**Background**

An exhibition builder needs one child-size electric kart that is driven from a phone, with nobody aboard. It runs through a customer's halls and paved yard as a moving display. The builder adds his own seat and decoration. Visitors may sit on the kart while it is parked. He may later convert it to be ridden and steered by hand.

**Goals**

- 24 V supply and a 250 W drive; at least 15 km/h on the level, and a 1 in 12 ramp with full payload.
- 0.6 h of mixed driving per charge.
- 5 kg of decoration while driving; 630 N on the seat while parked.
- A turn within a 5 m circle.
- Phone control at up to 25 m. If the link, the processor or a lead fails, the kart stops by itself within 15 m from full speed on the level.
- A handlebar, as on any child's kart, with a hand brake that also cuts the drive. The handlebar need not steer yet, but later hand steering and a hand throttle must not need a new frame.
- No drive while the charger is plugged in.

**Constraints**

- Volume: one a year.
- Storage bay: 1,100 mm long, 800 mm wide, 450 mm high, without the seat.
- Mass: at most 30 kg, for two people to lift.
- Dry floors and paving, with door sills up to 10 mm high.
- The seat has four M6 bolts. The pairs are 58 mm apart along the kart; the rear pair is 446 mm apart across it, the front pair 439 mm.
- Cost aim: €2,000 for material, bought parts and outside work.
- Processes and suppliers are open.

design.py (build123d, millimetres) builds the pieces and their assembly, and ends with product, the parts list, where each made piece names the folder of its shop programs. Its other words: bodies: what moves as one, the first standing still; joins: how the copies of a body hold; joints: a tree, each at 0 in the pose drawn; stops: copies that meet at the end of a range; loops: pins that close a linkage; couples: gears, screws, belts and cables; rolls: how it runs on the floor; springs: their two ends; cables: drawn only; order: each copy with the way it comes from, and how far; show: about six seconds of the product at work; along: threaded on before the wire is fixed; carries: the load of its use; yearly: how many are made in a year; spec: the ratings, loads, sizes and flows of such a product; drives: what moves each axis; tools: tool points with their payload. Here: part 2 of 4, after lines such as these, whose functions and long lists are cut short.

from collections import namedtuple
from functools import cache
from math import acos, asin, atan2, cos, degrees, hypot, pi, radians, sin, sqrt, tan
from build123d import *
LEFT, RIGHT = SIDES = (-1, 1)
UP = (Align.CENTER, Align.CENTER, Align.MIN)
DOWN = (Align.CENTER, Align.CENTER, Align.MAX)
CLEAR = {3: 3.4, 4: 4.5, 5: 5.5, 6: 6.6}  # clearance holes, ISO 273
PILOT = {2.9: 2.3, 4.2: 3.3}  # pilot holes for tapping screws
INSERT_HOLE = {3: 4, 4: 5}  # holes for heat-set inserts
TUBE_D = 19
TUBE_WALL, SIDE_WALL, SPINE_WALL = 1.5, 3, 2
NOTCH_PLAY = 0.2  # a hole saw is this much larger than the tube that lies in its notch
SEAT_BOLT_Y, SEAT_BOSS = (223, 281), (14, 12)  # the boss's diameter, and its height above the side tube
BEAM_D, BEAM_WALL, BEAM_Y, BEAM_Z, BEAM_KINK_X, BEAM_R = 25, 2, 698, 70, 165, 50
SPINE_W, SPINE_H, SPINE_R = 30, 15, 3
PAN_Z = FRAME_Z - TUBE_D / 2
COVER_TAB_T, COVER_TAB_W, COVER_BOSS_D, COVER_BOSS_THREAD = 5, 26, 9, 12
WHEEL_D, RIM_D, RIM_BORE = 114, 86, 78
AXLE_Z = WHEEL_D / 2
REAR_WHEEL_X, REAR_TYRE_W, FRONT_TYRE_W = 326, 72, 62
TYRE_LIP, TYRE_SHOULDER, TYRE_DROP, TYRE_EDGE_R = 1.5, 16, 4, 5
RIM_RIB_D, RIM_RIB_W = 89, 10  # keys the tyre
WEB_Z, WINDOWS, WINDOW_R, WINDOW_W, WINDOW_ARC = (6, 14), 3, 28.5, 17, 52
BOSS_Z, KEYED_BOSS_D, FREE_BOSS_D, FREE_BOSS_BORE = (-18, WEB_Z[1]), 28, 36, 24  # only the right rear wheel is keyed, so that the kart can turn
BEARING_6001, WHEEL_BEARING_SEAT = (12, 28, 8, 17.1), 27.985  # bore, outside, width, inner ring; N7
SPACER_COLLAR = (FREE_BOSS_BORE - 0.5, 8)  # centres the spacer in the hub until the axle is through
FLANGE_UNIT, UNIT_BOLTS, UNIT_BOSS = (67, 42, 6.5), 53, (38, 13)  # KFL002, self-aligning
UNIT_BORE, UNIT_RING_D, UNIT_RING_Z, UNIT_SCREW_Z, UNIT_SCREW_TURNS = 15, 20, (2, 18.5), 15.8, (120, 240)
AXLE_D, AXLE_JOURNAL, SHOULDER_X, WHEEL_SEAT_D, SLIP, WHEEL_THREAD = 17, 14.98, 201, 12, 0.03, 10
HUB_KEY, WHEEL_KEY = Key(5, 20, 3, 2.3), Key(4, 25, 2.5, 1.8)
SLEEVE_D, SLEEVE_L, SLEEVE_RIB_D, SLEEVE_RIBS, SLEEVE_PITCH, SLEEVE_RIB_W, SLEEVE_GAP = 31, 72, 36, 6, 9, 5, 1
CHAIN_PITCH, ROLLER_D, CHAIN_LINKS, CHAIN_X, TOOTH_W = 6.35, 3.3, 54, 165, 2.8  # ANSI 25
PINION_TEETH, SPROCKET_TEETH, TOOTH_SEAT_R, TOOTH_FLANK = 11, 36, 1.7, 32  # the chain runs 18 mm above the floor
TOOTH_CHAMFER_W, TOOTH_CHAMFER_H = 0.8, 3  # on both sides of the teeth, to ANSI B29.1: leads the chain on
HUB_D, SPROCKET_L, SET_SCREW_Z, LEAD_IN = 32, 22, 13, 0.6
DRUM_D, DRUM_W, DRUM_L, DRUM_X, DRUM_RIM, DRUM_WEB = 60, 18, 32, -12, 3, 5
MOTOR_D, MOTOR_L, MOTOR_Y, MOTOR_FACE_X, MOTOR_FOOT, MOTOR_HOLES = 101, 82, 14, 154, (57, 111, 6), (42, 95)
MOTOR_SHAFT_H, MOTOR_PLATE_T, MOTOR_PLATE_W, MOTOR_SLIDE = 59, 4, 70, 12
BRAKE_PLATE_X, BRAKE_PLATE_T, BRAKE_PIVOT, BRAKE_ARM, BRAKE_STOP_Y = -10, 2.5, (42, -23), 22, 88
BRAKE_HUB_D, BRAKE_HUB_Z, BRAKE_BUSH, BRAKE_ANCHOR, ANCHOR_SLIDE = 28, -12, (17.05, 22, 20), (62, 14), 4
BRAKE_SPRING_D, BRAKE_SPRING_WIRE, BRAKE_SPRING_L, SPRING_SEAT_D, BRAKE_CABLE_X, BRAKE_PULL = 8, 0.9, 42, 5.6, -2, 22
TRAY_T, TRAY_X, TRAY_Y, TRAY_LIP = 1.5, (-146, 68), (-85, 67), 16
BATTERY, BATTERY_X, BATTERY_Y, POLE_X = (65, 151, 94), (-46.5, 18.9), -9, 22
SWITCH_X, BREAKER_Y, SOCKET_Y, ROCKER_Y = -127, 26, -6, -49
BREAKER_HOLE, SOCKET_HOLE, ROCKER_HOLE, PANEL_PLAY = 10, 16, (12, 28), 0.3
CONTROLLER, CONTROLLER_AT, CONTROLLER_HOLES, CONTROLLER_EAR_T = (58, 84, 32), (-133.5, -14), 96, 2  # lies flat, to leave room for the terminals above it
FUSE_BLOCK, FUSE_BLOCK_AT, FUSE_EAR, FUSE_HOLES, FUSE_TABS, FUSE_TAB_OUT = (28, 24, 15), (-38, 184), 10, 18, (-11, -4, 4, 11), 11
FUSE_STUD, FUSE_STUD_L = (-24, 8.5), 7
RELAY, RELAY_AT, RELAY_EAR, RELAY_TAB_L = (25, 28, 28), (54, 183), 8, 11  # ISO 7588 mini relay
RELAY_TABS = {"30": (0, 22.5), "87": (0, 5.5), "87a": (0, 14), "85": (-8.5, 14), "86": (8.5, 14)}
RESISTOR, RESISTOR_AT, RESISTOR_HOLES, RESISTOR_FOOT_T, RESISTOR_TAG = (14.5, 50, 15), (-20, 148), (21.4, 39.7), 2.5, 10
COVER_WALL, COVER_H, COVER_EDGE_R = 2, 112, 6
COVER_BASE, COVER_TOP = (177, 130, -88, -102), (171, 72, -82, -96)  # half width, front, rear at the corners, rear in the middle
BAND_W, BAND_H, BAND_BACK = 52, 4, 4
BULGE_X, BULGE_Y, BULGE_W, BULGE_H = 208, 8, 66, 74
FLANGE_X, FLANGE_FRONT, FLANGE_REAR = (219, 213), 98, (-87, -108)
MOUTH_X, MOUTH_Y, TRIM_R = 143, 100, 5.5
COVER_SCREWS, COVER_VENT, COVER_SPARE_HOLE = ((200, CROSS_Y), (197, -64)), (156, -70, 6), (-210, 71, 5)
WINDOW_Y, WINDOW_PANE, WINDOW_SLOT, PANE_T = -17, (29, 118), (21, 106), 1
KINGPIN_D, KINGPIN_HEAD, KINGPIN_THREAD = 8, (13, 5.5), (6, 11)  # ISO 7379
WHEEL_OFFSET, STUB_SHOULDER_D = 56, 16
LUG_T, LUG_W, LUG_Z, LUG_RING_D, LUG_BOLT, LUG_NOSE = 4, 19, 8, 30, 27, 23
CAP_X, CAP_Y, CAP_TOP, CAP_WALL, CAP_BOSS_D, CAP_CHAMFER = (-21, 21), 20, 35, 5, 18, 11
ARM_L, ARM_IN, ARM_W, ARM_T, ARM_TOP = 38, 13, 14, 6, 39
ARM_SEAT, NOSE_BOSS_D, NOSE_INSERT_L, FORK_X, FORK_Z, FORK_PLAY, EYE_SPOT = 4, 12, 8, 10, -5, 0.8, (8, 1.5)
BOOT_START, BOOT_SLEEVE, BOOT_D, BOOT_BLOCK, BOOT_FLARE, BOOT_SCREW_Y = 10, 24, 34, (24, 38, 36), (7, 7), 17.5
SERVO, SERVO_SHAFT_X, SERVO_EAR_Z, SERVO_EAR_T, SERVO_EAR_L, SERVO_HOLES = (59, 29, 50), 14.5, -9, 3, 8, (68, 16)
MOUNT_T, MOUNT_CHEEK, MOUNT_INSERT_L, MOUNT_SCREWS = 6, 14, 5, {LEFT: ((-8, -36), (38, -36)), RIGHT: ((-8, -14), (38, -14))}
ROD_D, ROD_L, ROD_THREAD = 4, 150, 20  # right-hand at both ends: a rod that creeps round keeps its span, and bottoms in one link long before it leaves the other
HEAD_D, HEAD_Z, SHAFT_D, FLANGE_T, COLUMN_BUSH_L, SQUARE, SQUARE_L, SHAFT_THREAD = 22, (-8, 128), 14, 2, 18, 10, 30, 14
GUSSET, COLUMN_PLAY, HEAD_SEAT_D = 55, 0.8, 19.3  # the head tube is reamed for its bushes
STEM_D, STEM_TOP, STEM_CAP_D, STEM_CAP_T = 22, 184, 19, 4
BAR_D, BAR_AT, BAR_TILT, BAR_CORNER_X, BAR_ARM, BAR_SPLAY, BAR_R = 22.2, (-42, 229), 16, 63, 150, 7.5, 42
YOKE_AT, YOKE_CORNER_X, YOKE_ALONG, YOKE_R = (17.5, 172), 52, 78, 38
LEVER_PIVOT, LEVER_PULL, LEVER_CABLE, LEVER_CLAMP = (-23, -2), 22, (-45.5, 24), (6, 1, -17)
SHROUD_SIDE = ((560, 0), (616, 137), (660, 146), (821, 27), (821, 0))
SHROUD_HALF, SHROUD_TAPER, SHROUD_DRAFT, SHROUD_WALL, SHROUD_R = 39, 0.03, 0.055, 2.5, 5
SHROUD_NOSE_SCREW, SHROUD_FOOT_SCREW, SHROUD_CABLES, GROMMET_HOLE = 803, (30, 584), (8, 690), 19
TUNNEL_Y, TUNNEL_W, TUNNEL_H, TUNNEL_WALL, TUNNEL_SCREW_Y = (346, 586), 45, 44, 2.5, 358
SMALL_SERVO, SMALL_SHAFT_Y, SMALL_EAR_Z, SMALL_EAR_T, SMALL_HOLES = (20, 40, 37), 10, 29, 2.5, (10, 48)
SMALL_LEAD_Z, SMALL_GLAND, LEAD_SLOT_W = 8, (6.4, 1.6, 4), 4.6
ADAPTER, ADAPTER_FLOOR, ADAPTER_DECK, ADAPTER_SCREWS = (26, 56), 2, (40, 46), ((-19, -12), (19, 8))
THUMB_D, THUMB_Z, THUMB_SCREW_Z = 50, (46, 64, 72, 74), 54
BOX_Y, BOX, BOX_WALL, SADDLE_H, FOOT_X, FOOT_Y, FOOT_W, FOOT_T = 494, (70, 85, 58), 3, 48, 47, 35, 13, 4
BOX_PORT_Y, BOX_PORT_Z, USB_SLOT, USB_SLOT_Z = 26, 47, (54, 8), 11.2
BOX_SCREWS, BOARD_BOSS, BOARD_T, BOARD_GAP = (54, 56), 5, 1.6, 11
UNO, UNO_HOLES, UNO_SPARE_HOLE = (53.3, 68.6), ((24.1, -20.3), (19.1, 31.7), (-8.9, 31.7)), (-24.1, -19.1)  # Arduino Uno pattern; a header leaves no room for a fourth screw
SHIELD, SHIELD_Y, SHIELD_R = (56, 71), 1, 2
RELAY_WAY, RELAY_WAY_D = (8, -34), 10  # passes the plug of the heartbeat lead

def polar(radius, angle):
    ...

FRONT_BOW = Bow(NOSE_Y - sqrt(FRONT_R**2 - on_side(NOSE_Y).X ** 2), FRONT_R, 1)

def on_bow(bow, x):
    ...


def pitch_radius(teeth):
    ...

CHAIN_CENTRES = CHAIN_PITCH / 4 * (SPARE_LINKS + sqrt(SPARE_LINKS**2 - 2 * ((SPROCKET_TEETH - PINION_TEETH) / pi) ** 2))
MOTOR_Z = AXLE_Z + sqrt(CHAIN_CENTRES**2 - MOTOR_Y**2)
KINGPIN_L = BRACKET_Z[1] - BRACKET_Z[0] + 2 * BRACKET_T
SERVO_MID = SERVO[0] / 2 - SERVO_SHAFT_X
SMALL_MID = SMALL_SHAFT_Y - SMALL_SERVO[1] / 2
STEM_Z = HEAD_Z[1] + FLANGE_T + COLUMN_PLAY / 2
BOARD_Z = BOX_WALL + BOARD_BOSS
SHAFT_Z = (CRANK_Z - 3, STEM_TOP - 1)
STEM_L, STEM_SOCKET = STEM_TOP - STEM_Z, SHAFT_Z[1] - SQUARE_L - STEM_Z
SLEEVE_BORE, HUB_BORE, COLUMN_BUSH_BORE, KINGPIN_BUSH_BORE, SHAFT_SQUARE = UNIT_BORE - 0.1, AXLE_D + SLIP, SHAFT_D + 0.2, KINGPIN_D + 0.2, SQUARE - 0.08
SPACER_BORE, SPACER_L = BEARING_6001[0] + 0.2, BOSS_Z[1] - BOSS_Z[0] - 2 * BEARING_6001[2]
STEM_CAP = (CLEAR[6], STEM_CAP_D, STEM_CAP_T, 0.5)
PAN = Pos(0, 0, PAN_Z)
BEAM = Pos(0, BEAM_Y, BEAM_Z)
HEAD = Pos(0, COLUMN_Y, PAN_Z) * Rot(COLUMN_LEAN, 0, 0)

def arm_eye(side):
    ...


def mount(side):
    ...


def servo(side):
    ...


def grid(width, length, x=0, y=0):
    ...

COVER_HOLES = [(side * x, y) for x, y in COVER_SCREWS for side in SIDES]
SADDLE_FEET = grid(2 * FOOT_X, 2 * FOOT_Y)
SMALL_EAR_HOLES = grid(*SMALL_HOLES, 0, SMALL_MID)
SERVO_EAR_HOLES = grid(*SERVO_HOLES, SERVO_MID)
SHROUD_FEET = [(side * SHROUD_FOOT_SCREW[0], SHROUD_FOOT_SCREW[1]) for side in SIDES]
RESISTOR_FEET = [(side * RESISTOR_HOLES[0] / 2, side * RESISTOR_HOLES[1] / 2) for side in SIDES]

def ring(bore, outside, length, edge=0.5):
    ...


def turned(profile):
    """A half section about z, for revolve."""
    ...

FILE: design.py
def spacer_profile():
    """From the lower end to the middle."""
    end, collar, step = STUB_SHOULDER_D / 2, SPACER_COLLAR[0] / 2, (SPACER_L - SPACER_COLLAR[1]) / 2
    return [(end - 0.3, 0), (end, 0.3), (end, step), (collar - 0.5, step), (collar, step + 0.5)]


def make_bearing_spacer():
    half = spacer_profile()
    with BuildPart() as part:
        revolve(turned([(SPACER_BORE / 2, 0), *half, *((r, SPACER_L - z) for r, z in reversed(half)), (SPACER_BORE / 2, SPACER_L)]), Axis.Z)
        chamfer(edges().filter_by(GeomType.CIRCLE).filter_by(lambda e: e.radius < SPACER_BORE / 2 + 0.1), 0.3)
    return part.part


def sleeve_profile():
    core, rib = SLEEVE_D / 2, SLEEVE_RIB_D / 2
    starts = [SLEEVE_RIB_W + k * SLEEVE_PITCH for k in range(SLEEVE_RIBS)]
    return [(core, 0), *(p for z in starts for p in ((core, z), (rib - 1, z), (rib, z + 1), (rib, z + SLEEVE_RIB_W - 1), (rib - 1, z + SLEEVE_RIB_W), (core, z + SLEEVE_RIB_W))), (core, SLEEVE_L)]


def make_axle_sleeve():
    with BuildPart() as part:
        revolve(turned([(SLEEVE_BORE / 2, 0), *sleeve_profile(), (SLEEVE_BORE / 2, SLEEVE_L)]), Axis.Z)
        chamfer(edges().filter_by(GeomType.CIRCLE).filter_by(lambda e: e.radius < UNIT_BORE / 2), 0.5)
    return part.part


def column_bush_profile():
    seat = (HEAD_SEAT_D + 0.08) / 2
    return [(HEAD_D / 2, -FLANGE_T), (HEAD_D / 2, 0), (seat, 0), (seat, COLUMN_BUSH_L - 1), (seat - 0.5, COLUMN_BUSH_L)]


def make_column_bush():
    with BuildPart() as part:
        revolve(turned([(COLUMN_BUSH_BORE / 2, -FLANGE_T), *column_bush_profile(), (COLUMN_BUSH_BORE / 2, COLUMN_BUSH_L)]), Axis.Z)
    return part.part


def make_column_shaft():
    with BuildPart() as part:
        with Locations((0, 0, SHAFT_Z[0])):
            Cylinder(SHAFT_D / 2, SHAFT_Z[1] - SHAFT_Z[0], align=UP)
        chamfer(edges().filter_by(GeomType.CIRCLE), 0.5)
        with BuildSketch(Plane.XY.offset(SHAFT_Z[1])):
            Circle(SHAFT_D)
            Rectangle(SHAFT_SQUARE, SHAFT_SQUARE, mode=Mode.SUBTRACT)
        extrude(amount=-SQUARE_L, mode=Mode.SUBTRACT)
        with Locations((0, 0, SHAFT_Z[1])):
            Hole(6 / 2, SHAFT_THREAD)
            Hole(5 / 2, SHAFT_THREAD + 3)
    return part.part


def make_stem():
    """Seats on the shoulder under the shaft's square; the yoke is welded into the notch."""
    with BuildPart() as part:
        Cylinder(STEM_D / 2, STEM_L, align=UP)
        chamfer(edges().filter_by(GeomType.CIRCLE), 0.5)
        Cylinder(COLUMN_BUSH_BORE / 2, STEM_SOCKET, align=UP, mode=Mode.SUBTRACT)
        Box(SQUARE, SQUARE, STEM_L, align=UP, mode=Mode.SUBTRACT)
        with Locations((0, YOKE_AT[0], YOKE_AT[1] - STEM_Z)):
            Cylinder(TUBE_D / 2, 2 * STEM_D, rotation=(0, 90, 0), mode=Mode.SUBTRACT)
    return part.part


def make_stem_cap():
    return ring(*STEM_CAP)


def make_cover_boss():
    """Welded into a frame tube, so that a screw of the cover or the chain guard doesn't squeeze the tube."""
    with BuildPart() as part:
        Cylinder(COVER_BOSS_D / 2, TUBE_D, align=UP)
        chamfer(edges().filter_by(GeomType.CIRCLE).sort_by(Axis.Z)[0], 0.3)
        with Locations((0, 0, TUBE_D)):
            Hole(5 / 2, COVER_BOSS_THREAD)
            Hole(4.2 / 2, COVER_BOSS_THREAD + 3)
    return part.part


def make_seat_boss():
    """Saddled on a side tube, which a hole for the seat's bolt would weaken; x runs along the tube."""
    d, height = SEAT_BOSS
    with BuildPart() as part:
        Cylinder(d / 2, TUBE_D / 2 + height, align=UP)
        chamfer(edges().group_by(Axis.Z)[-1], 0.5)
        Cylinder((TUBE_D + NOTCH_PLAY) / 2, 2 * d, rotation=(0, 90, 0), mode=Mode.SUBTRACT)
        Hole(6 / 2)
    return part.part


def make_push_rod():
    with BuildPart() as part:
        Cylinder(ROD_D / 2, ROD_L)
        chamfer(edges().filter_by(GeomType.CIRCLE), 0.4)
    return part.part


def keyed_bore(d, key=HUB_KEY):
    with BuildSketch() as sketch:
        Circle(d / 2)
        Rectangle(d / 2 + key.way, key.w, align=(Align.MIN, Align.CENTER))
    return sketch.sketch


def lead_ins(start, end):
    """The chamfered bore of a hub on the axle, as a half section."""
    r = HUB_BORE / 2
    return turned([(0, start), (r + LEAD_IN, start), (r, start + LEAD_IN), (r, end - LEAD_IN), (r + LEAD_IN, end), (0, end)])


def hub_windows():
    with BuildSketch() as sketch:
        with BuildLine(mode=Mode.PRIVATE):
            arc = CenterArc((0, 0), WINDOW_R, -WINDOW_ARC / 2, WINDOW_ARC)
        with PolarLocations(0, WINDOWS):
            SlotArc(arc, WINDOW_W)
    return sketch.sketch


def hub_profile(tyre_w, boss_d):
    half, rim, bore, rib = tyre_w / 2 - TYRE_LIP, RIM_D / 2, RIM_BORE / 2, RIM_RIB_W / 2
    return [(0, BOSS_Z[0]), (boss_d / 2, BOSS_Z[0]), (boss_d / 2, WEB_Z[0]), (bore, WEB_Z[0]), (bore, -half), (rim, -half), (rim, -rib), (RIM_RIB_D / 2, -rib),
            (RIM_RIB_D / 2, rib), (rim, rib), (rim, half), (bore, half), (bore, WEB_Z[1]), (0, WEB_Z[1])]


def make_rear_hub():
    with BuildPart() as part:
        revolve(turned(hub_profile(REAR_TYRE_W, KEYED_BOSS_D)), Axis.Z)
        extrude(hub_windows(), REAR_TYRE_W, both=True, mode=Mode.SUBTRACT)
        extrude(keyed_bore(WHEEL_SEAT_D, WHEEL_KEY), REAR_TYRE_W, both=True, mode=Mode.SUBTRACT)
    return part.part


def hub_on_bearings(tyre_w):
    seat_d, seat_l = WHEEL_BEARING_SEAT, BEARING_6001[2]
    with BuildPart() as part:
        revolve(turned(hub_profile(tyre_w, FREE_BOSS_D)), Axis.Z)
        extrude(hub_windows(), tyre_w, both=True, mode=Mode.SUBTRACT)
        Hole(FREE_BOSS_BORE / 2)
        with Locations((0, 0, BOSS_Z[0]), (0, 0, BOSS_Z[1] - seat_l)):
            Cylinder(seat_d / 2, seat_l, align=UP, mode=Mode.SUBTRACT)
        chamfer(edges().filter_by(GeomType.CIRCLE).filter_by(lambda e: abs(e.radius - seat_d / 2) < 0.01 and round(e.arc_center.Z) in BOSS_Z), 0.5)
    return part.part


def make_front_hub():
    return hub_on_bearings(FRONT_TYRE_W)


def make_free_hub():
    return hub_on_bearings(REAR_TYRE_W)


def tyre(width):
    half, outer, rim, rib = width / 2, WHEEL_D / 2, RIM_D / 2, RIM_RIB_W / 2
    with BuildPart() as part:
        with BuildSketch(Plane.XZ):
            with BuildLine():
                Polyline((outer - TYRE_DROP, -half), (rim, -half), (rim, -rib), (RIM_RIB_D / 2, -rib), (RIM_RIB_D / 2, rib), (rim, rib), (rim, half), (outer - TYRE_DROP, half))
                Line((outer, TYRE_SHOULDER - half), (outer, half - TYRE_SHOULDER))
                for side in SIDES:
                    TangentArc((outer, side * (half - TYRE_SHOULDER)), (outer - TYRE_DROP, side * half), tangent=(0, side))
            make_face()
            fillet(vertices().filter_by(lambda v: abs(v.X - outer + TYRE_DROP) < 0.01), TYRE_EDGE_R)
        revolve(axis=Axis.Z)
    return part.part


def make_rear_tyre():
    return tyre(REAR_TYRE_W)


def make_front_tyre():
    return tyre(FRONT_TYRE_W)


def tip_radius(teeth):
    return round(CHAIN_PITCH * (0.5 + 1 / tan(pi / teeth)), 1) / 2


def tooth_gap(teeth):
    """One gap on the x axis: the tip and the root of a flank, and the bottom of the seat."""
    r, (along, out) = pitch_radius(teeth), polar(1, TOOTH_FLANK)
    root = Vector(r - TOOTH_SEAT_R * out, TOOTH_SEAT_R * along)
    return root + Vector(along, out) * 4, root, Vector(r - TOOTH_SEAT_R, 0)


def sprocket_outline(teeth, phase=0):
    top, root, bottom = tooth_gap(teeth)
    with BuildSketch() as gap:
        with BuildLine():
            Polyline(root, top, (top.X, -top.Y), (root.X, -root.Y))
            ThreePointArc((root.X, -root.Y), bottom, root)
        make_face()
    with BuildSketch() as sketch:
        Circle(tip_radius(teeth))
        with PolarLocations(0, teeth, phase):
            add(gap.sketch, mode=Mode.SUBTRACT)
    return sketch.sketch


def tooth_blank(teeth):
    """The disc that the teeth are cut from, as a half section."""
    tip = tip_radius(teeth)
    return [(0, 0), (tip - TOOTH_CHAMFER_H, 0), (tip, TOOTH_CHAMFER_W), (tip, TOOTH_W - TOOTH_CHAMFER_W), (tip - TOOTH_CHAMFER_H, TOOTH_W), (0, TOOTH_W)]


def chain_run():
    """The rollers' places in the sprockets' plane (x up, y forward), and the angle of a roller seat on the pinion."""
    big, small, motor = pitch_radius(SPROCKET_TEETH), pitch_radius(PINION_TEETH), Vector(MOTOR_Z - AXLE_Z, MOTOR_Y)
    line, spread = degrees(atan2(motor.Y, motor.X)), degrees(acos((big - small) / CHAIN_CENTRES))
    front, rear = line + spread, line - spread
    big_step, small_step = 360 / SPROCKET_TEETH, 360 / PINION_TEETH
    wrap = [Vector(polar(big, k * big_step)) for k in range(SPROCKET_TEETH) if front <= k * big_step <= rear + 360]
    over = [motor + polar(small, line + k * small_step) for k in range(-2, 3)]
    spare = CHAIN_LINKS + 2 - len(wrap) - len(over)
    strands = [[a + (b - a) * k / n for k in range(1, n)] for a, b, n in ((wrap[-1], over[0], spare // 2), (over[-1], wrap[0], spare - spare // 2))]
    return wrap + strands[0] + over + strands[1], line


def make_axle_sprocket():
    with BuildPart() as part:
        revolve(turned(tooth_blank(SPROCKET_TEETH)), Axis.Z)
        extrude(sprocket_outline(SPROCKET_TEETH), TOOTH_W, mode=Mode.INTERSECT)
        Cylinder(HUB_D / 2, SPROCKET_L, align=UP)
        revolve(lead_ins(0, SPROCKET_L), Axis.Z, mode=Mode.SUBTRACT)
        extrude(keyed_bore(HUB_BORE), SPROCKET_L, mode=Mode.SUBTRACT)
        with Locations(Plane.YZ.offset(HUB_D / 2) * Pos(0, SET_SCREW_Z)):
            Hole(5 / 2, HUB_D / 2)
    return part.part


def drum_profile():
    inner = DRUM_D / 2 - DRUM_RIM
    return [(0, DRUM_W - DRUM_WEB), (inner, DRUM_W - DRUM_WEB), (inner, 0), (DRUM_D / 2, 0), (DRUM_D / 2, DRUM_W), (HUB_D / 2, DRUM_W), (HUB_D / 2, DRUM_L), (0, DRUM_L)]


DRUM_SCREW_Z = (DRUM_W + DRUM_L) / 2


def make_brake_drum():
    with BuildPart() as part:
        revolve(turned(drum_profile()), Axis.Z)
        revolve(lead_ins(DRUM_W - DRUM_WEB, DRUM_L), Axis.Z, mode=Mode.SUBTRACT)
        extrude(keyed_bore(HUB_BORE), DRUM_L, mode=Mode.SUBTRACT)
        with Locations(Plane.YZ.offset(HUB_D / 2) * Pos(0, DRUM_SCREW_Z)):
            Hole(5 / 2, HUB_D / 2)
    return part.part


def make_brake_spring():
    return ring(BRAKE_SPRING_D - 2 * BRAKE_SPRING_WIRE, BRAKE_SPRING_D, BRAKE_SPRING_L, 0)


# ================================================================ Covers
def cover_plan(z, half, front, rear, middle, inset):
    half, front, rear, middle = half - inset, front - inset * 1.1, rear + inset, middle + inset
    with BuildSketch(Plane.XY.offset(z)) as sketch:
        with BuildLine():
            Polyline((half, rear), (half, front), (-half, front), (-half, rear))
            ThreePointArc((-half, rear), (0, middle), (half, rear))
        make_face()
        fillet(vertices().group_by(Axis.Y)[0], 16 - inset)
        fillet(vertices().group_by(Axis.Y)[-1], 9 - inset)
    return sketch.sketch


def drafted_block(base, top, height, corner_r, edge_r, inset):
    """A block with sloping sides between two rectangles (x0, x1, y0, y1), less inset all round."""
    with BuildPart() as part:
        for z, (x0, x1, y0, y1) in ((0, base), (height - inset, top)):
            with BuildSketch(Plane.XY.offset(z)):
                with Locations(((x0 + x1) / 2, (y0 + y1) / 2)):
                    RectangleRounded(x1 - x0 - 2 * inset, y1 - y0 - 2 * inset, corner_r - inset)
        loft(ruled=True)
        fillet(edges().group_by(Axis.Z)[-1], edge_r - inset)
    return part.part


def cover_body(inset):
    """The cover's outside, or with inset at one wall the tool that it is formed on."""
    band, bulge = BAND_W / 2, BULGE_W / 2
    with BuildPart() as part:
        top = [high + (low - high) * inset / COVER_H for low, high in zip(COVER_BASE, COVER_TOP)]
        loft([cover_plan(0, *COVER_BASE, inset), cover_plan(COVER_H - inset, *top, inset)], ruled=True)
        fillet(edges().group_by(Axis.Z)[-1], COVER_EDGE_R - inset)
        add(drafted_block((-band - 6, band + 6, COVER_BASE[3] - BAND_BACK, COVER_TOP[1] + 20), (-band, band, COVER_TOP[3] - BAND_BACK, COVER_TOP[1] - 3), COVER_H + BAND_H, 5, 3.5, inset))
        add(drafted_block((BULGE_X - 70, BULGE_X, BULGE_Y - bulge, BULGE_Y + bulge), (BULGE_X - 70, BULGE_X - 6, BULGE_Y - bulge + 6, BULGE_Y + bulge - 6), BULGE_H, 20, 16, inset))
    return part.part


def cover_trim():
    """The routed outline: side flanges, two ears, and the mouth between them for the cables."""
    ear, nose = COVER_BASE[0] + 1, COVER_BASE[1] + 1
    right = [(FLANGE_X[1], FLANGE_REAR[0]), (FLANGE_X[0], FLANGE_FRONT), (ear, FLANGE_FRONT), (ear, nose), (MOUTH_X, nose), (MOUTH_X, MOUTH_Y)]
    with BuildSketch() as sketch:
        with BuildLine():
            Polyline(*right, *((-x, y) for x, y in reversed(right)))
            ThreePointArc((-FLANGE_X[1], FLANGE_REAR[0]), (0, FLANGE_REAR[1]), right[0])
        make_face()
        fillet(vertices(), TRIM_R)
    return sketch.sketch


def window_slot():
    with BuildSketch() as sketch:
        with Locations((SWITCH_X, WINDOW_Y)):
            RectangleRounded(*WINDOW_SLOT, 5)
    return sketch.sketch


def make_rear_cover():
    with BuildPart() as part:
        add(cover_body(0))
        extrude(cover_trim(), COVER_WALL, dir=(0, 0, 1))
        add(cover_body(COVER_WALL), mode=Mode.SUBTRACT)
        extrude(cover_trim(), 2 * COVER_H, dir=(0, 0, 1), mode=Mode.INTERSECT)
        extrude(window_slot(), 2 * COVER_H, mode=Mode.SUBTRACT)
        with Locations(COVER_HOLES):
            Hole(CLEAR[6] / 2)
        for x, y, d in (COVER_VENT, COVER_SPARE_HOLE):
            with Locations((x, y)):
                Hole(d / 2)
    return part.part


def tunnel_section(grow=0):
    half = TUNNEL_W / 2 + grow
    with BuildSketch(Plane.XZ) as sketch:
        Rectangle(2 * half, TUNNEL_H - TUNNEL_W / 2, align=(Align.CENTER, Align.MIN))
        with Locations((0, TUNNEL_H - TUNNEL_W / 2)):
            Circle(half)
        split(bisect_by=Plane.XZ, keep=Keep.BOTTOM)
    return sketch.sketch


def shroud_body(inset):
    with BuildPart() as part:
        with BuildSketch(Plane.YZ):
            Polygon(*reversed(SHROUD_SIDE), align=None)
            offset(amount=-inset, kind=Kind.INTERSECTION)
        extrude(amount=SHROUD_HALF + 1, both=True)
        for side in SIDES:
            split(bisect_by=Plane((side * (SHROUD_HALF - inset), SHROUD_SIDE[0][0], 0), z_dir=(side, SHROUD_TAPER, SHROUD_DRAFT)), keep=Keep.BOTTOM)
    return part.part


ROOF = (Vector(0, *SHROUD_SIDE[3]) - (0, *SHROUD_SIDE[2])).normalized()
GROMMET = Plane(Vector(SHROUD_CABLES[0], *SHROUD_SIDE[2]) + ROOF * (SHROUD_CABLES[1] - SHROUD_SIDE[2][0]) / ROOF.Y, x_dir=(1, 0, 0), z_dir=(0, -ROOF.Z, ROOF.Y)).location


def make_column_shroud():
    nose = on_bow(FRONT_BOW, SHROUD_HALF).Y - TUBE_D / 2
    with BuildPart() as part:
        add(shroud_body(0))
        fillet(edges().filter_by(lambda e: e.center().Z > 1), SHROUD_R)
        offset(amount=-SHROUD_WALL, openings=faces().sort_by(Axis.Z)[0])
        with Locations((0, SHROUD_NOSE_SCREW, SPINE_H)):
            Cylinder(7, 20, align=UP)
            with Locations((0, 0, 4)):
                Cylinder(4.5, 40, align=UP, mode=Mode.SUBTRACT)
            Hole(CLEAR[4] / 2)
        with Locations(SHROUD_FEET):
            Cylinder(6.5, 18, align=UP)
            Cylinder(PILOT[4.2] / 2, 15, align=UP, mode=Mode.SUBTRACT)
        with Locations((0, SHROUD_SIDE[0][0] + 25)):
            add(extrude(tunnel_section(0.5), 30, mode=Mode.PRIVATE), mode=Mode.SUBTRACT)
        with Locations((0, nose)):
            Box(3 * SHROUD_HALF, TUBE_D, TUBE_D + 0.5, align=(Align.CENTER, Align.MIN, Align.MIN), mode=Mode.SUBTRACT)
        with Locations((0, BEAM_Y, BEAM_Z - PAN_Z)):
            Cylinder(BEAM_D / 2 + 1, 3 * SHROUD_HALF, rotation=(0, 90, 0), mode=Mode.SUBTRACT)
        with Locations(PAN.inverse() * HEAD * Pos(0, 0, HEAD_Z[1])):
            Cylinder(STEM_D / 2 + 1.5, 30, align=UP, mode=Mode.SUBTRACT)
        with Locations(GROMMET):
            Cylinder(GROMMET_HOLE / 2, 4 * SHROUD_WALL, mode=Mode.SUBTRACT)
    return part.part


def make_cable_tunnel():
    length = TUNNEL_Y[1] - TUNNEL_Y[0]
    with BuildPart() as part:
        extrude(tunnel_section(), length, dir=(0, 1, 0))
        extrude(tunnel_section(-TUNNEL_WALL), length, dir=(0, 1, 0), mode=Mode.SUBTRACT)
        with Locations((0, TUNNEL_SCREW_Y - TUNNEL_Y[0], SPINE_H)):
            Cylinder(6.5, TUNNEL_H - SPINE_H - 1.5, align=UP)
            with Locations((0, 0, 4)):
                Cylinder(4.5, TUNNEL_H, align=UP, mode=Mode.SUBTRACT)
            Hole(CLEAR[4] / 2)
        with Locations((RELAY_WAY[0], BOX_Y + RELAY_WAY[1] - TUNNEL_Y[0], TUNNEL_H)):
            Hole(RELAY_WAY_D / 2, 10)
    return part.part


BOOT_SCREWS = [(BOOT_SLEEVE + 8, side * BOOT_SCREW_Y) for side in SIDES]


def boot_body():
    """Both halves of the cover on the beam's end: a ribbed sleeve, and a block that flares toward the knuckle."""
    with BuildPart() as part:
        with BuildSketch(Plane.YZ):
            Circle(BOOT_D / 2 - 1.5)
        extrude(amount=BOOT_SLEEVE)
        with Locations([(2 + 5 * k, 0) for k in range(5)]):
            Cylinder(BOOT_D / 2, 3, rotation=(0, 90, 0))
        with BuildSketch(Plane.YZ.offset(BOOT_SLEEVE)) as inner:
            RectangleRounded(*BOOT_BLOCK[1:], 7)
        with BuildSketch(Plane.YZ.offset(BOOT_SLEEVE + BOOT_BLOCK[0])) as outer:
            with Locations((0, BOOT_FLARE[1] / 2)):
                RectangleRounded(BOOT_BLOCK[1] + BOOT_FLARE[0], BOOT_BLOCK[2] + BOOT_FLARE[1], 7)
        loft([inner.sketch, outer.sketch], ruled=True)
        with Locations(BOOT_SCREWS):
            Cylinder(4.8, 20)
        Cylinder(BEAM_D / 2, 200, rotation=(0, 90, 0), mode=Mode.SUBTRACT)
    return part.part


BOOT_GAP, BOOT_SEAT = 0.3, 4


def make_upper_beam_cover():
    with BuildPart() as part:
        add(boot_body())
        split(bisect_by=Plane.XY.offset(BOOT_GAP), keep=Keep.TOP)
        with Locations((BOOT_SLEEVE + 10, 0, BOOT_BLOCK[2] / 2 - 2)):
            Sphere(9, arc_size1=0, align=UP)
        with BuildSketch(Plane.XZ):  # the ridge from the dome to the outer end
            Polygon((BOOT_SLEEVE + 10, BOOT_BLOCK[2] / 2), (BOOT_SLEEVE + BOOT_BLOCK[0], BOOT_BLOCK[2] / 2), (BOOT_SLEEVE + BOOT_BLOCK[0], BOOT_BLOCK[2] / 2 + BOOT_FLARE[1] + 1), (BOOT_SLEEVE + 10, BOOT_BLOCK[2] / 2 + 5), align=None)
        extrude(amount=1.2, both=True)
        with Locations(BOOT_SCREWS):
            Cylinder(PILOT[2.9] / 2, 9.5, align=UP, mode=Mode.SUBTRACT)
    return part.part


def make_lower_beam_cover():
    with BuildPart() as part:
        add(boot_body())
        split(bisect_by=Plane.XY.offset(-BOOT_GAP), keep=Keep.BOTTOM)
        with Locations(BOOT_SCREWS):
            Hole(CLEAR[3] / 2)
            with Locations((0, 0, -BOOT_SEAT - 1)):
                Cylinder(3.1, 20, align=DOWN, mode=Mode.SUBTRACT)
    return part.part


# ================================================================ Printed conversion parts
def steering_arm(side):
    """Caps the knuckle: a fork straddles the stub axle; a bolt behind the kingpin and a countersunk screw ahead of it hold it on the lug."""
    (inner, outer), eye, seat, rear = CAP_X, arm_eye(side).position, LUG_Z + LUG_T, -LUG_BOLT - CAP_BOSS_D / 2 - 1
    plan = [(inner, CAP_CHAMFER - CAP_Y), (-7, rear), (7, rear), (outer, -CAP_Y - 4), (outer, CAP_Y), (inner + CAP_CHAMFER, CAP_Y), (inner, CAP_Y - CAP_CHAMFER)]
    with BuildPart() as part:
        with BuildSketch(Plane.XY.offset(CAP_TOP)):
            Polygon(*((side * x, y) for x, y in plan[::side]), align=None)
            fillet(vertices(), 5)
        extrude(amount=-CAP_WALL)
        chamfer(edges().group_by(Axis.Z)[-1], 2)
        with BuildSketch(Plane.XY.offset(FORK_Z)):
            with Locations((side * (outer - 9), 0)):
                RectangleRounded(18, 2 * CAP_Y, 5)
            with Locations((side * (outer - CAP_WALL - 15), 0)):
                RectangleRounded(30, 2 * (CAP_Y - CAP_WALL), 3, mode=Mode.SUBTRACT)
        extrude(amount=CAP_TOP - CAP_WALL - FORK_Z)
        with Locations((0, 0, seat)):
            Box(2 * FORK_X, 2 * CAP_Y, seat - FORK_Z, align=DOWN, mode=Mode.SUBTRACT)
            with Locations((0, -LUG_BOLT)):
                Cylinder(CAP_BOSS_D / 2, CAP_TOP - CAP_WALL - seat, align=UP)
            with Locations((0, LUG_NOSE)):
                Cylinder(NOSE_BOSS_D / 2, CAP_TOP - seat, align=UP)
                Cylinder(INSERT_HOLE[4] / 2, NOSE_INSERT_L + 2, align=UP, mode=Mode.SUBTRACT)
        with BuildSketch(Plane.XY.offset(ARM_TOP)):
            with Locations(Pos(eye.X, eye.Y) * Rot(0, 0, side * ARM_IN) * Pos(0, -12)):
                SlotCenterToCenter(24, ARM_W, rotation=90)
        extrude(amount=-ARM_T)
        with BuildSketch(Plane.YZ.offset(side * (outer - CAP_WALL / 2))):
            with Locations((0, FORK_Z)):
                SlotCenterToCenter(2 * abs(FORK_Z), STUB_SHOULDER_D + FORK_PLAY, rotation=90)
        extrude(amount=CAP_WALL, both=True, mode=Mode.SUBTRACT)
        with Locations((0, -LUG_BOLT, CAP_TOP)):
            CounterBoreHole(CLEAR[5] / 2, 5.5, CAP_TOP - seat - ARM_SEAT)
        with Locations(eye):
            Hole(CLEAR[3] / 2)
            with Locations((0, 0, -ARM_T)):
                Cylinder(EYE_SPOT[0] / 2, EYE_SPOT[1], align=UP, mode=Mode.SUBTRACT)
    return part.part


def make_left_steering_arm():
    return steering_arm(LEFT)


def make_right_steering_arm():
    return steering_arm(RIGHT)


def servo_mount(side):
    """A bed under the servo, relieved over the front beam, and a cheek behind each of its ears; it is screwed to the pan from below, with the servo on it."""
    width = SERVO[0] + 2 * SERVO_EAR_L + 2
    with BuildPart() as part:
        with Locations((side * SERVO_MID, SERVO_EAR_Z)):
            Box(SERVO[0] + 2, SERVO[2] + SERVO_EAR_Z, MOUNT_T, align=(Align.CENTER, Align.MAX, Align.MIN))
            Box(width, MOUNT_CHEEK, MOUNT_T + SERVO[1], align=(Align.CENTER, Align.MAX, Align.MIN))
            with Locations((0, 0, MOUNT_T)):
                Box(SERVO[0] + 0.6, 2 * SERVO[2], SERVO[1], align=UP, mode=Mode.SUBTRACT)
        with Locations(mount(side).inverse() * BEAM):
            Cylinder(BEAM_D / 2 + 0.3, 2 * BEAM_KINK_X, rotation=(0, 90, 0), mode=Mode.SUBTRACT)
        with Locations([mount(side).inverse() * servo(side) * Pos(x, y, SERVO_EAR_Z) for x, y in SERVO_EAR_HOLES]):
            Hole(PILOT[2.9] / 2, 12)
        with Locations([(side * x, y, MOUNT_T) for x, y in MOUNT_SCREWS[side]]):
            Hole(INSERT_HOLE[4] / 2)
    return part.part


def make_left_servo_mount():
    return servo_mount(LEFT)


def make_right_servo_mount():
    return servo_mount(RIGHT)


def make_throttle_base():
    with BuildPart() as part:
        with BuildSketch():
            with Locations((0, SMALL_MID)):
                RectangleRounded(*ADAPTER, 3)
        extrude(amount=SMALL_EAR_Z)
        with BuildSketch():
            with Locations([(x / 2, y) for x, y in ADAPTER_SCREWS]):
                SlotCenterToCenter(abs(ADAPTER_SCREWS[0][0]), FOOT_W - 1)
        extrude(amount=FOOT_T)
        with Locations((0, SMALL_MID, ADAPTER_FLOOR - 0.4)):
            Box(SMALL_SERVO[0] + 0.6, SMALL_SERVO[1] + 0.6, SMALL_EAR_Z, align=UP, mode=Mode.SUBTRACT)
        with Locations((0, SMALL_SHAFT_Y, SMALL_LEAD_Z - SMALL_GLAND[2])):  # the lead and its gland slide down with the servo
            Box(LEAD_SLOT_W, 20, SMALL_EAR_Z, align=UP, mode=Mode.SUBTRACT)
            Box(SMALL_GLAND[0] + 0.6, 2 * SMALL_GLAND[1] + 0.8, SMALL_EAR_Z, align=UP, mode=Mode.SUBTRACT)
        with Locations([(x, y, SMALL_EAR_Z) for x, y in SMALL_EAR_HOLES]):
            Hole(PILOT[2.9] / 2, 11)
        with Locations(ADAPTER_SCREWS):
            Hole(CLEAR[4] / 2)
    return part.part


def make_throttle_post():
    """Stands on the servo's ears, and offers the thumb throttle a 22.2 mm handlebar stub on the servo's axis."""
    low, high = ADAPTER_DECK
    with BuildPart() as part:
        with BuildSketch(Plane.XY.offset(high)):
            with Locations((0, SMALL_MID)):
                RectangleRounded(*ADAPTER, 3)
        extrude(amount=SMALL_EAR_Z + SMALL_EAR_T - high)
        with Locations((0, SMALL_MID, low)):
            Box(SMALL_SERVO[0] + 0.6, SMALL_SERVO[1] + 0.6, low, align=DOWN, mode=Mode.SUBTRACT)
        with Locations((0, 0, high)):
            Cylinder(BAR_D / 2, THUMB_Z[1] - high, align=UP)
        chamfer(edges().group_by(Axis.Z)[-1], 0.8)
        Hole(7)
        with Locations([(x, y, high) for x, y in SMALL_EAR_HOLES]):
            CounterBoreHole(3.2 / 2, 3, 3)
    return part.part


def make_box_saddle():
    with BuildPart() as part:
        with BuildSketch():
            RectangleRounded(*BOX[:2], 2)
        extrude(amount=SADDLE_H)
        with BuildSketch():
            with Locations([(0, side * FOOT_Y) for side in SIDES]):
                SlotCenterToCenter(2 * FOOT_X, FOOT_W)
        extrude(amount=FOOT_T)
        with Locations((0, 0, SADDLE_H - BOX_WALL)):
            Box(BOX[0] - 2 * BOX_WALL, BOX[1] - 2 * BOX_WALL, SADDLE_H, align=DOWN, mode=Mode.SUBTRACT)
        with Locations([(x, y, SADDLE_H) for x, y in grid(*BOX_SCREWS)]):
            Cylinder(5.5, 12, align=DOWN)
            Hole(PILOT[2.9] / 2, 10)
        extrude(tunnel_section(0.6), BOX[1], both=True, mode=Mode.SUBTRACT)
        with Locations(SADDLE_FEET):
            Hole(CLEAR[4] / 2)
        with Locations((*RELAY_WAY, SADDLE_H)):
            Hole(RELAY_WAY_D / 2, BOX_WALL)
    return part.part


def make_electronics_box():
    with BuildPart() as part:
        with BuildSketch():
            RectangleRounded(*BOX[:2], 2)
        extrude(amount=BOX[2])
        with Locations((0, 0, BOX_WALL)):
            Box(BOX[0] - 2 * BOX_WALL, BOX[1] - 2 * BOX_WALL, BOX[2], align=UP, mode=Mode.SUBTRACT)
        with Locations([(x, y, BOARD_Z) for x, y in UNO_HOLES]):
            Cylinder(3.8, BOARD_BOSS, align=DOWN)
            Hole(INSERT_HOLE[3] / 2, 5.5)
        with Locations([(x, y, BOX_WALL) for x, y in grid(*BOX_SCREWS)]):
            Hole(CLEAR[3] / 2, BOX_WALL)
        with Locations((*RELAY_WAY, BOX_WALL)):
            Hole(RELAY_WAY_D / 2, BOX_WALL)
        with BuildSketch(Plane.YZ):
            with Locations((BOX_PORT_Y, BOX_PORT_Z)):
                RectangleRounded(18, 10, 3)
        extrude(amount=BOX[0], both=True, mode=Mode.SUBTRACT)
        with BuildSketch(Plane.XZ.offset(BOX[1] / 2)):  # reaches the board's USB socket and jack
            with Locations((0, USB_SLOT_Z)):
                RectangleRounded(*USB_SLOT, 1)
        extrude(amount=-BOX_WALL, mode=Mode.SUBTRACT)
    return part.part


def make_servo_shield():
    with BuildPart() as part:
        with BuildSketch():
            with Locations((0, SHIELD_Y)):
                RectangleRounded(*SHIELD, SHIELD_R)
            with Locations(UNO_HOLES):
                Circle(3.2 / 2, mode=Mode.SUBTRACT)
        extrude(amount=BOARD_T)
    return part.part


# ================================================================ Standard parts
HEADS = {"cap": {3: (5.5, 3), 4: (7, 4), 5: (8.5, 5), 6: (10, 6)}, "button": {3: (5.7, 1.65), 4: (7.6, 2.2), 5: (9.5, 2.75), 6: (10.5, 3.3)}, "pan": {2.9: (5.5, 2.4), 4.2: (8, 3.5)}}
HEXAGONS = {3: (5.5, 2.4, 4), 4: (7, 3.2, 5), 5: (8, 4.7, 6.2), 6: (10, 5.2, 7), 8: (13, 6.8, 9.2), 10: (16, 8.4, 11.4)}  # across flats, hexagon's height, lock nut's height
WASHERS = {3: (3.2, 7, 0.5), 4: (4.3, 9, 0.8), 5: (5.3, 10, 1), 6: (6.4, 12, 1.6), 10: (10.5, 20, 2)}


def make_screw(kind, d, length):
    head_d, head_h = HEADS[kind][d]
    with BuildPart() as part:
        Cylinder(head_d / 2, head_h, align=UP)
        fillet(edges().group_by(Axis.Z)[-1], head_h * (0.1 if kind == "cap" else 0.65))
        Cylinder(d / 2, length, align=DOWN)
        chamfer(edges().group_by(Axis.Z)[0], d * (0.4 if kind == "pan" else 0.12))
        with BuildSketch(Plane.XY.offset(head_h)):
            if kind == "pan":
                Rectangle(d, d / 5)
                Rectangle(d / 5, d)
            else:
                RegularPolygon(d * (0.4 if kind == "cap" else 0.31), 6, major_radius=False)
        extrude(amount=-head_h * 0.55, mode=Mode.SUBTRACT)
    return part.part


def make_countersunk_screw(d, length):
    with BuildPart() as part:
        revolve(turned([(0, 0), (0, -length), (d / 2, -length), (d / 2, -0.62 * d), (1.12 * d, 0)]), Axis.Z)
        with BuildSketch():
            RegularPolygon(0.31 * d, 6, major_radius=False)
        extrude(amount=-d / 2, mode=Mode.SUBTRACT)
    return part.part

def make_shoulder_screw():
    (head_d, head_h), (thread_d, thread_l) = KINGPIN_HEAD, KINGPIN_THREAD
    with BuildPart() as part:
        Cylinder(head_d / 2, head_h, align=UP)
        Cylinder(KINGPIN_D / 2, KINGPIN_L, align=DOWN)
        Cylinder(thread_d / 2, KINGPIN_L + thread_l, align=DOWN)
        chamfer(edges().group_by(Axis.Z)[0] + edges().group_by(Axis.Z)[-1], 0.6)
        with BuildSketch(Plane.XY.offset(head_h)):
            RegularPolygon(2, 6, major_radius=False)
        extrude(amount=-3.3, mode=Mode.SUBTRACT)
    return part.part


def make_set_screw(d, length):
    with BuildPart() as part:
        Cylinder(d / 2, length, align=DOWN)
        chamfer(edges().group_by(Axis.Z)[0], 0.6)
        with BuildSketch():
            RegularPolygon(d / 4, 6, major_radius=False)
        extrude(amount=-d / 2, mode=Mode.SUBTRACT)
    return part.part


def make_lock_nut(d):
    flats, hexagon, height = HEXAGONS[d]
    with BuildPart() as part:
        with BuildSketch():
            RegularPolygon(flats / 2, 6, major_radius=False)
        extrude(amount=hexagon)
        Cylinder(flats * 0.46, height, align=UP)
        chamfer(edges().group_by(Axis.Z)[-1], flats * 0.06)
        Hole(d / 2)
    return part.part


def make_washer(d):
    return ring(*WASHERS[d], 0)


def make_inner_ring(bore, outside, width, shoulder):
    return ring(bore, shoulder, width, 0)


def make_outer_ring(bore, outside, width, shoulder):
    return ring(shoulder + 0.2, outside, width, 0.3)


def make_insert(d, length):
    with BuildPart() as part:
        Cylinder(INSERT_HOLE[d] / 2, length, align=DOWN)
        Hole(d / 2)
    return part.part


def make_key(key):
    with BuildPart() as part:
        with BuildSketch(Plane.YZ):
            SlotOverall(key.length, key.w, rotation=90)
        extrude(amount=key.w)
    return part.part


def make_tube_plug(d):
    with BuildPart() as part:
        Cylinder(d / 2, 3, align=UP)
        fillet(edges().group_by(Axis.Z)[-1], 2)
        Cylinder(d / 2 - TUBE_WALL + 0.045, 9, align=DOWN)
        chamfer(edges().group_by(Axis.Z)[0], 0.8)
    return part.part


def make_grommet():
    groove, bore = GROMMET_HOLE / 2, GROMMET_HOLE / 2 - 1.5
    with BuildPart() as part:
        revolve(turned([(bore, 1.5), (groove + 2, 1.5), (groove + 2, 0), (groove, 0), (groove, -SHROUD_WALL), (groove + 2, -SHROUD_WALL), (groove + 2, -SHROUD_WALL - 1.5), (bore, -SHROUD_WALL - 1.5)]), Axis.Z)
    return part.part


# ================================================================ Bought units
MOTOR_SHAFT_D, MOTOR_FLAT, MOTOR_BELL = 10, 4.2, 11
MOTOR_FOOT_Z = -MOTOR_SHAFT_H


def make_flange_unit():
    """Housing and outer ring, whose spherical seat lets the bearing follow the axle; z points away from the hanger."""
    length, width, thick = FLANGE_UNIT
    big, small, bolt = width / 2, (length - UNIT_BOLTS) / 2, UNIT_BOLTS / 2
    turn = degrees(acos((big - small) / bolt))
    (a, b), (c, d) = polar(big, turn), polar(small, turn)
    with BuildPart() as part:
        with BuildSketch():
            Polygon((b, a), (d, bolt + c), (-d, bolt + c), (-b, a), (-b, -a), (-d, -bolt - c), (d, -bolt - c), (b, -a), align=None)
            Circle(big)
            with Locations([(0, side * bolt) for side in SIDES]):
                Circle(small)
                Circle(7 / 2, mode=Mode.SUBTRACT)
        extrude(amount=thick)
        Cylinder(UNIT_BOSS[0] / 2, UNIT_BOSS[1], align=UP)
        chamfer(edges().group_by(Axis.Z)[-1], 1.5)
        Hole(UNIT_RING_D / 2 + 0.1)
    return part.part


UNIT_SCREWS = [Rot(0, 0, turn) * Pos(UNIT_RING_D / 2, 0, UNIT_SCREW_Z) * Rot(0, 90, 0) for turn in UNIT_SCREW_TURNS]


def make_unit_ring():
    with BuildPart() as part:
        with Locations((0, 0, UNIT_RING_Z[0])):
            Cylinder(UNIT_RING_D / 2, UNIT_RING_Z[1] - UNIT_RING_Z[0], align=UP)
        Hole(UNIT_BORE / 2)
        with Locations(UNIT_SCREWS):
            Hole(4 / 2, UNIT_RING_D / 2)
    return part.part


def make_motor():
    """MY1016 frame: steel can with its magnets, ribbed end bells and a foot with four M6 holes; z is the shaft, x is up."""
    with BuildPart() as part:
        Cylinder(MOTOR_D / 2, MOTOR_L, align=DOWN)
        chamfer(edges().filter_by(GeomType.CIRCLE), 4)
        with Locations((0, 0, -MOTOR_L / 2)):
            Cylinder(18, MOTOR_L + 8)
            with BuildSketch(Plane.XY.offset(-MOTOR_L / 2)):
                Polygon((-40, -30), (-40, 30), (MOTOR_FOOT_Z + 1, 36), (MOTOR_FOOT_Z + 1, -36), align=None)
        extrude(amount=MOTOR_FOOT[0] / 2, both=True)
        with Locations((MOTOR_FOOT_Z, 0, -MOTOR_L / 2)):
            Box(MOTOR_FOOT[2], MOTOR_FOOT[1], MOTOR_FOOT[0], align=(Align.MIN, Align.CENTER, Align.CENTER))
        with Locations((0, 0, -MOTOR_L)):
            with PolarLocations(30, 12):
                Box(26, 2.5, 4)
        with Locations((0, 0, -MOTOR_BELL), (0, 0, MOTOR_BELL - MOTOR_L)):  # seams of the end bells
            add(ring(MOTOR_D - 1.6, MOTOR_D + 1, 0.8, 0), mode=Mode.SUBTRACT)
        revolve(turned([(0, -10), (46, -10), (46, -18), (35, -18), (35, -54), (46, -54), (46, -72), (0, -72)]), Axis.Z, mode=Mode.SUBTRACT)
        with Locations((0, 0, 5)):
            Cylinder(MOTOR_SHAFT_D / 2 + 0.03, MOTOR_L + 3, align=DOWN, mode=Mode.SUBTRACT)
        with Locations([Plane((MOTOR_FOOT_Z, y, z), z_dir=(1, 0, 0)) for z, y in grid(*MOTOR_HOLES, -MOTOR_L / 2)]):
            Cylinder(3, MOTOR_FOOT[2], align=UP, mode=Mode.SUBTRACT)
    return part.part


PINION_Z = CHAIN_X - TOOTH_W / 2 - MOTOR_FACE_X
PINION_HUB = (PINION_Z - 4, PINION_Z + TOOTH_W + 3)


def make_motor_armature():
    r, (low, high) = MOTOR_SHAFT_D / 2, PINION_HUB
    with BuildPart() as part:
        revolve(turned([(0, 2.1 - MOTOR_L), (r, 2.1 - MOTOR_L), (r, -70), (14, -70), (14, -58), (26, -58), (34, -53), (34, -19), (26, -12), (r, -12), (r, high - 0.5), (4, high - 0.5), (4, high + 10), (0, high + 10)]), Axis.Z)
        with Locations((MOTOR_FLAT, 0, low)):
            Box(r, MOTOR_SHAFT_D, 20, align=(Align.MIN, Align.CENTER, Align.MIN), mode=Mode.SUBTRACT)
    return part.part


def make_motor_sprocket():
    with BuildPart() as part:
        revolve(turned(tooth_blank(PINION_TEETH)), Axis.Z)
        extrude(sprocket_outline(PINION_TEETH, -chain_run()[1]), TOOTH_W, mode=Mode.INTERSECT)
        with Locations((0, 0, PINION_HUB[0] - PINION_Z)):
            Cylinder(7, PINION_HUB[1] - PINION_HUB[0], align=UP)
        with BuildSketch():
            Circle(MOTOR_SHAFT_D / 2)
            split(bisect_by=Plane.YZ.offset(MOTOR_FLAT), keep=Keep.BOTTOM)
        extrude(amount=20, both=True, mode=Mode.SUBTRACT)
    return part.part


def make_chain():
    rollers, _ = chain_run()
    with BuildSketch() as plates:
        with Locations(rollers):
            Circle(2.9)
        for a, b in zip(rollers, rollers[1:] + rollers[:1]):
            with Locations(Pos((a + b) / 2) * Rot(0, 0, degrees(atan2((b - a).Y, (b - a).X)))):
                Rectangle((b - a).length, 4)
    with BuildPart() as part:
        with Locations(rollers):
            Cylinder(ROLLER_D / 2, 3.2)
        for side in SIDES:
            extrude(plates.sketch.moved(Pos(0, 0, side * 1.6)), 1.6, dir=(0, 0, side))
    return part.part


BRAKE_CABLE_OUT = BRAKE_CABLE_X - BRAKE_PLATE_X


def make_band_brake():
    """Back plate, guard, lined band, the arm's pin and the cable stop; x is forward, y up. Its hub rides on the axle, so the band stays centred on the drum."""
    (px, py), (ax, ay) = BRAKE_PIVOT, BRAKE_ANCHOR
    with BuildPart() as part:
        with BuildSketch():
            Circle(DRUM_D / 2 + 6)
            Polygon((0, -30), (px + 8, -30), (BRAKE_STOP_Y + 4, -9), (BRAKE_STOP_Y + 4, 6), (ax + 10, ay + 4), (ax + 5, ay + 9), (0, 30), align=None)
            with Locations(BRAKE_ANCHOR):
                Circle(CLEAR[6] / 2, mode=Mode.SUBTRACT)
        extrude(amount=BRAKE_PLATE_T)
        with Locations((0, 0, BRAKE_HUB_Z)):
            Cylinder(BRAKE_HUB_D / 2, BRAKE_BUSH[2], align=UP)
        Hole(BRAKE_BUSH[1] / 2)
        with BuildSketch():
            for inner, outer in ((4.8, 6), (0.4, 3)):
                Circle(DRUM_D / 2 + outer)
                Circle(DRUM_D / 2 + inner, mode=Mode.SUBTRACT)
        extrude(amount=-DRUM_W)
        with Locations((px, py, BRAKE_PLATE_T)):
            Cylinder(3, BRAKE_CABLE_OUT + 2.2, align=UP)
            with Locations((0, 0, BRAKE_CABLE_OUT + 2.2)):
                Cylinder(5, 1.5, align=UP)
        with Locations((BRAKE_STOP_Y, py + BRAKE_ARM, 0)):
            Box(4, 12, BRAKE_CABLE_OUT + 6, align=(Align.MIN, Align.CENTER, Align.MIN))
            with Locations((0, 0, BRAKE_CABLE_OUT)):
                Cylinder(SPRING_SEAT_D / 2, 8, rotation=(0, 90, 0))
                Cylinder(1.3, 10, rotation=(0, 90, 0), mode=Mode.SUBTRACT)
        with Locations((px - 7, py + 12, 0)):
            Cylinder(3, BRAKE_CABLE_OUT, align=UP)
    return part.part


def make_brake_arm():
    with BuildPart() as part:
        with BuildSketch(Plane.XY.offset(BRAKE_PLATE_T + 0.2)):
            Circle(6)
            with Locations((0, BRAKE_ARM / 2 + 2)):
                Rectangle(8, BRAKE_ARM + 6)
            Circle(3.05, mode=Mode.SUBTRACT)
        extrude(amount=BRAKE_CABLE_OUT + 1.8)
        with Locations((0, BRAKE_ARM, BRAKE_CABLE_OUT)):
            with Locations((4, 0)):
                Sphere(SPRING_SEAT_D / 2)
            Cylinder(1, 16, rotation=(0, 90, 0), mode=Mode.SUBTRACT)
    return part.part


LEVER_GLAND = Pos(-27, 22) * Rot(0, 0, -35) * Rot(-90, 0, 0)


def make_lever_perch():
    """A slit collar for 22.2 mm bar; holds the cut-off switch."""
    with BuildPart() as part:
        with BuildSketch():
            Polygon((-12, 10), (-22, 7), (-34, 12), (-40, 24), (-51, 24), (-60, -12), (-42, -14), (-12, -15), align=None)
            fillet(vertices().filter_by(lambda v: -35 < v.X < -20), 14)
        extrude(amount=8, both=True)
        fillet(faces().filter_by(Plane.XY).edges(), 2)
        with Locations((-29, 13)):
            Box(22, 12, 11)
        with BuildSketch():
            Polygon((-16, 5.5), (-16, -20), (-66, -20), (-66, 5.5), align=None)
        extrude(amount=4.7, both=True, mode=Mode.SUBTRACT)
        with BuildSketch(Plane.XY):
            with Locations((0, 1)):
                RectangleRounded(31, 26, 2.5)
            split(bisect_by=Plane.YZ)
        revolve(axis=Axis.Y)
        with Locations((0, *LEVER_CLAMP[1:])):
            Box(2 * LEVER_CLAMP[0], 12, 11)
            Box(1.5, 30, 16, mode=Mode.SUBTRACT)
            Cylinder(5 / 2, 2 * LEVER_CLAMP[0], rotation=(0, 90, 0), mode=Mode.SUBTRACT)
        with Locations(Plane.YZ * Pos(*LEVER_CLAMP[1:])):
            Cylinder(CLEAR[5] / 2, LEVER_CLAMP[0], align=UP, mode=Mode.SUBTRACT)
            with Locations((0, 0, LEVER_CLAMP[0])):
                Cylinder(4.5, 10, align=UP, mode=Mode.SUBTRACT)
        with Locations(LEVER_PIVOT):
            Cylinder(2.5, 12)
        with Locations((*LEVER_PIVOT, 8), (-34, -5, 8)):  # sunk heads of the pivot screw and the switch's screw
            Hole(3.4, 2)
            with Locations((0, 0, -2)):
                Cylinder(2.7, 1.5, align=UP)
        with BuildSketch(Plane.XY.offset(8)):
            with Locations(LEVER_PIVOT, (-34, -5)):
                RegularPolygon(1.3, 6, major_radius=False)
        extrude(amount=-2, mode=Mode.SUBTRACT)
        with Locations(LEVER_GLAND):
            Cone(3.2, 2.4, 6, align=DOWN)
        Cylinder(BAR_D / 2, 60, rotation=(90, 0, 0), mode=Mode.SUBTRACT)
        with Locations(LEVER_CABLE):
            Cylinder(3, 20, rotation=(90, 0, 0), mode=Mode.SUBTRACT)
            Cylinder(1.5, 40, rotation=(90, 0, 0), mode=Mode.SUBTRACT)
    return part.part


def make_lever_blade():
    outline = [(-17.5, 5.5), (-55, 5.5), (-61, -19), (-51, -41), (-53, -57), (-67, -87), (-78, -91), (-74, -99), (-62, -96), (-41, -57), (-37, -40), (-43, -24), (-38, -11), (-17.5, -8)]
    with BuildPart() as part:
        with BuildSketch():
            Polygon(*outline, align=None)
            fillet(vertices().filter_by(lambda v: -60 < v.Y < -15), 14)
            fillet(vertices().filter_by(lambda v: v.Y < -85), 3)
            fillet(vertices().group_by(Axis.X)[-1], 5.4)
            with Locations(LEVER_PIVOT):
                Circle(2.55, mode=Mode.SUBTRACT)
        extrude(amount=4.5, both=True)
        fillet([e for face in faces().filter_by(Plane.XY) for e in face.outer_wire().edges()], 1.8)
        with BuildSketch(Plane.XY.offset(4.5)):
            SlotArc(Edge.make_three_point_arc((-56, -21), (-49, -27), (-43, -38)), 1.6)
        extrude(amount=-0.6, mode=Mode.SUBTRACT)
    return part.part


def make_cable_adjuster():
    with BuildPart() as part:
        revolve(turned([(1, -9), (3, -9), (3, 0), (5.5, 0), (5.5, 4), (4.8, 4), (3.8, 15), (2.6, 15), (2.6, 8), (1, 8)]), Axis.Z)
    return part.part


def seam(width, length, radius, z):
    """The groove where two halves of a case meet."""
    with BuildSketch(Plane.XY.offset(z)) as sketch:
        Rectangle(width + 1, length + 1)
        RectangleRounded(width - 1, length - 1, radius - 0.5, mode=Mode.SUBTRACT)
    return sketch.sketch


def make_battery():
    with BuildPart() as part:
        Box(*BATTERY, align=UP)
        fillet(edges().filter_by(Axis.Z), 3)
        fillet(edges().group_by(Axis.Z)[0], 1.5)
        extrude(seam(*BATTERY[:2], 3, BATTERY[2] - 12), 0.8, mode=Mode.SUBTRACT)
        with Locations([(side * POLE_X, BATTERY[1] / 2 - 14, BATTERY[2]) for side in SIDES]):
            Box(6.3, 0.8, 5, align=UP)
            with Locations((0, -4.5, 4.2)):
                Box(6.3, 9, 0.8, align=UP)
    return part.part


def make_speed_controller():
    with BuildPart() as part:
        Box(*CONTROLLER, align=UP)
        with Locations([(5 * k, 0, CONTROLLER[2]) for k in range(-5, 6)]):
            Box(2, CONTROLLER[1], 4, mode=Mode.SUBTRACT)
        with BuildSketch():
            SlotCenterToCenter(CONTROLLER_HOLES, 14, rotation=90)
            with Locations([(0, side * CONTROLLER_HOLES / 2) for side in SIDES]):
                Circle(CLEAR[4] / 2, mode=Mode.SUBTRACT)
        extrude(amount=CONTROLLER_EAR_T)
    return part.part


def make_brake_relay():
    """Hangs by its ear with the tabs down; z points away from the face that it is screwed to, and x up."""
    with BuildPart() as part:
        with BuildSketch():
            SlotCenterPoint((-RELAY_EAR / 2, 0), (0, 0), 14)
            Circle(CLEAR[4] / 2, mode=Mode.SUBTRACT)
        extrude(amount=FOOT_T)
        with Locations((-RELAY_EAR, 0)):
            Box(*RELAY, align=(Align.MAX, Align.CENTER, Align.MIN))
        for y, z in RELAY_TABS.values():
            with Locations((-RELAY_EAR - RELAY[0], y, z)):
                Box(RELAY_TAB_L, *((0.8, 6.3) if y else (6.3, 0.8)), align=(Align.MAX, Align.CENTER, Align.CENTER))
    return part.part


def make_brake_resistor():
    """Finned aluminium case with two feet, and a tag at each end."""
    width, length, height = RESISTOR
    with BuildPart() as part:
        Box(*RESISTOR, align=UP)
        with Locations([(x, 0, height) for x in (-4, 0, 4)]):
            Box(2, length, 4, mode=Mode.SUBTRACT)
        with BuildSketch():
            with Locations(RESISTOR_FEET):
                RectangleRounded(8, length - RESISTOR_HOLES[1], 1)
                Circle(CLEAR[3] / 2, mode=Mode.SUBTRACT)
        extrude(amount=RESISTOR_FOOT_T)
        with Locations((0, 0, height / 2)):
            Cylinder(1.2, length + 2 * RESISTOR_TAG, rotation=(90, 0, 0))
    return part.part


def make_fuse_block():
    """Two mini blade fuses, drawn out to the rear, and a minus stud below; z points away from the face that it is screwed to, and x up."""
    high, long, thick = FUSE_BLOCK
    with BuildPart() as part:
        with BuildSketch():
            with Locations((0, -FUSE_EAR / 2)):
                RectangleRounded(high, 2 * FUSE_EAR + 2, 3)
            with Locations([(side * FUSE_HOLES / 2, 0) for side in SIDES]):
                Circle(CLEAR[4] / 2, mode=Mode.SUBTRACT)
        extrude(amount=FOOT_T)
        with Locations((0, -FUSE_EAR)):
            Box(high, long, thick, align=(Align.CENTER, Align.MAX, Align.MIN))
        with Locations([(x, -FUSE_EAR, FUSE_TAB_OUT) for x in FUSE_TABS]):
            Box(0.8, 6, 4.8, align=(Align.CENTER, Align.MIN, Align.CENTER))
        with Locations([(side * high / 4, -FUSE_EAR - long, thick / 2) for side in SIDES]):
            Box(10.9, 6, 3.8, align=(Align.CENTER, Align.MAX, Align.CENTER))
        with Locations(Plane.YZ.offset(-high / 2) * Pos(*FUSE_STUD)):
            Cylinder(2, FUSE_STUD_L, align=DOWN)
            Cylinder(4, 3, align=DOWN)
    return part.part


def make_rocker_switch():
    with BuildPart() as part:
        Box(*ROCKER_HOLE, 18, align=DOWN)
        Box(ROCKER_HOLE[0] + 3, ROCKER_HOLE[1] + 3, 2, align=UP)
        with BuildSketch(Plane.YZ):
            Polygon((-11, 2), (11, 2), (11, 4), (0, 5), (-11, 8.5), align=None)
        extrude(amount=5, both=True)
        with BuildSketch(Plane.YZ):
            barb = ROCKER_HOLE[1] / 2 + 0.6
            Polygon((-barb, -TRAY_T - 0.05), (-barb + 1, -10), (barb - 1, -10), (barb, -TRAY_T - 0.05), align=None)
        extrude(amount=3, both=True)
        with Locations([(0, side * 6, -18) for side in SIDES]):
            Box(6.3, 0.8, 8, align=DOWN)
    return part.part
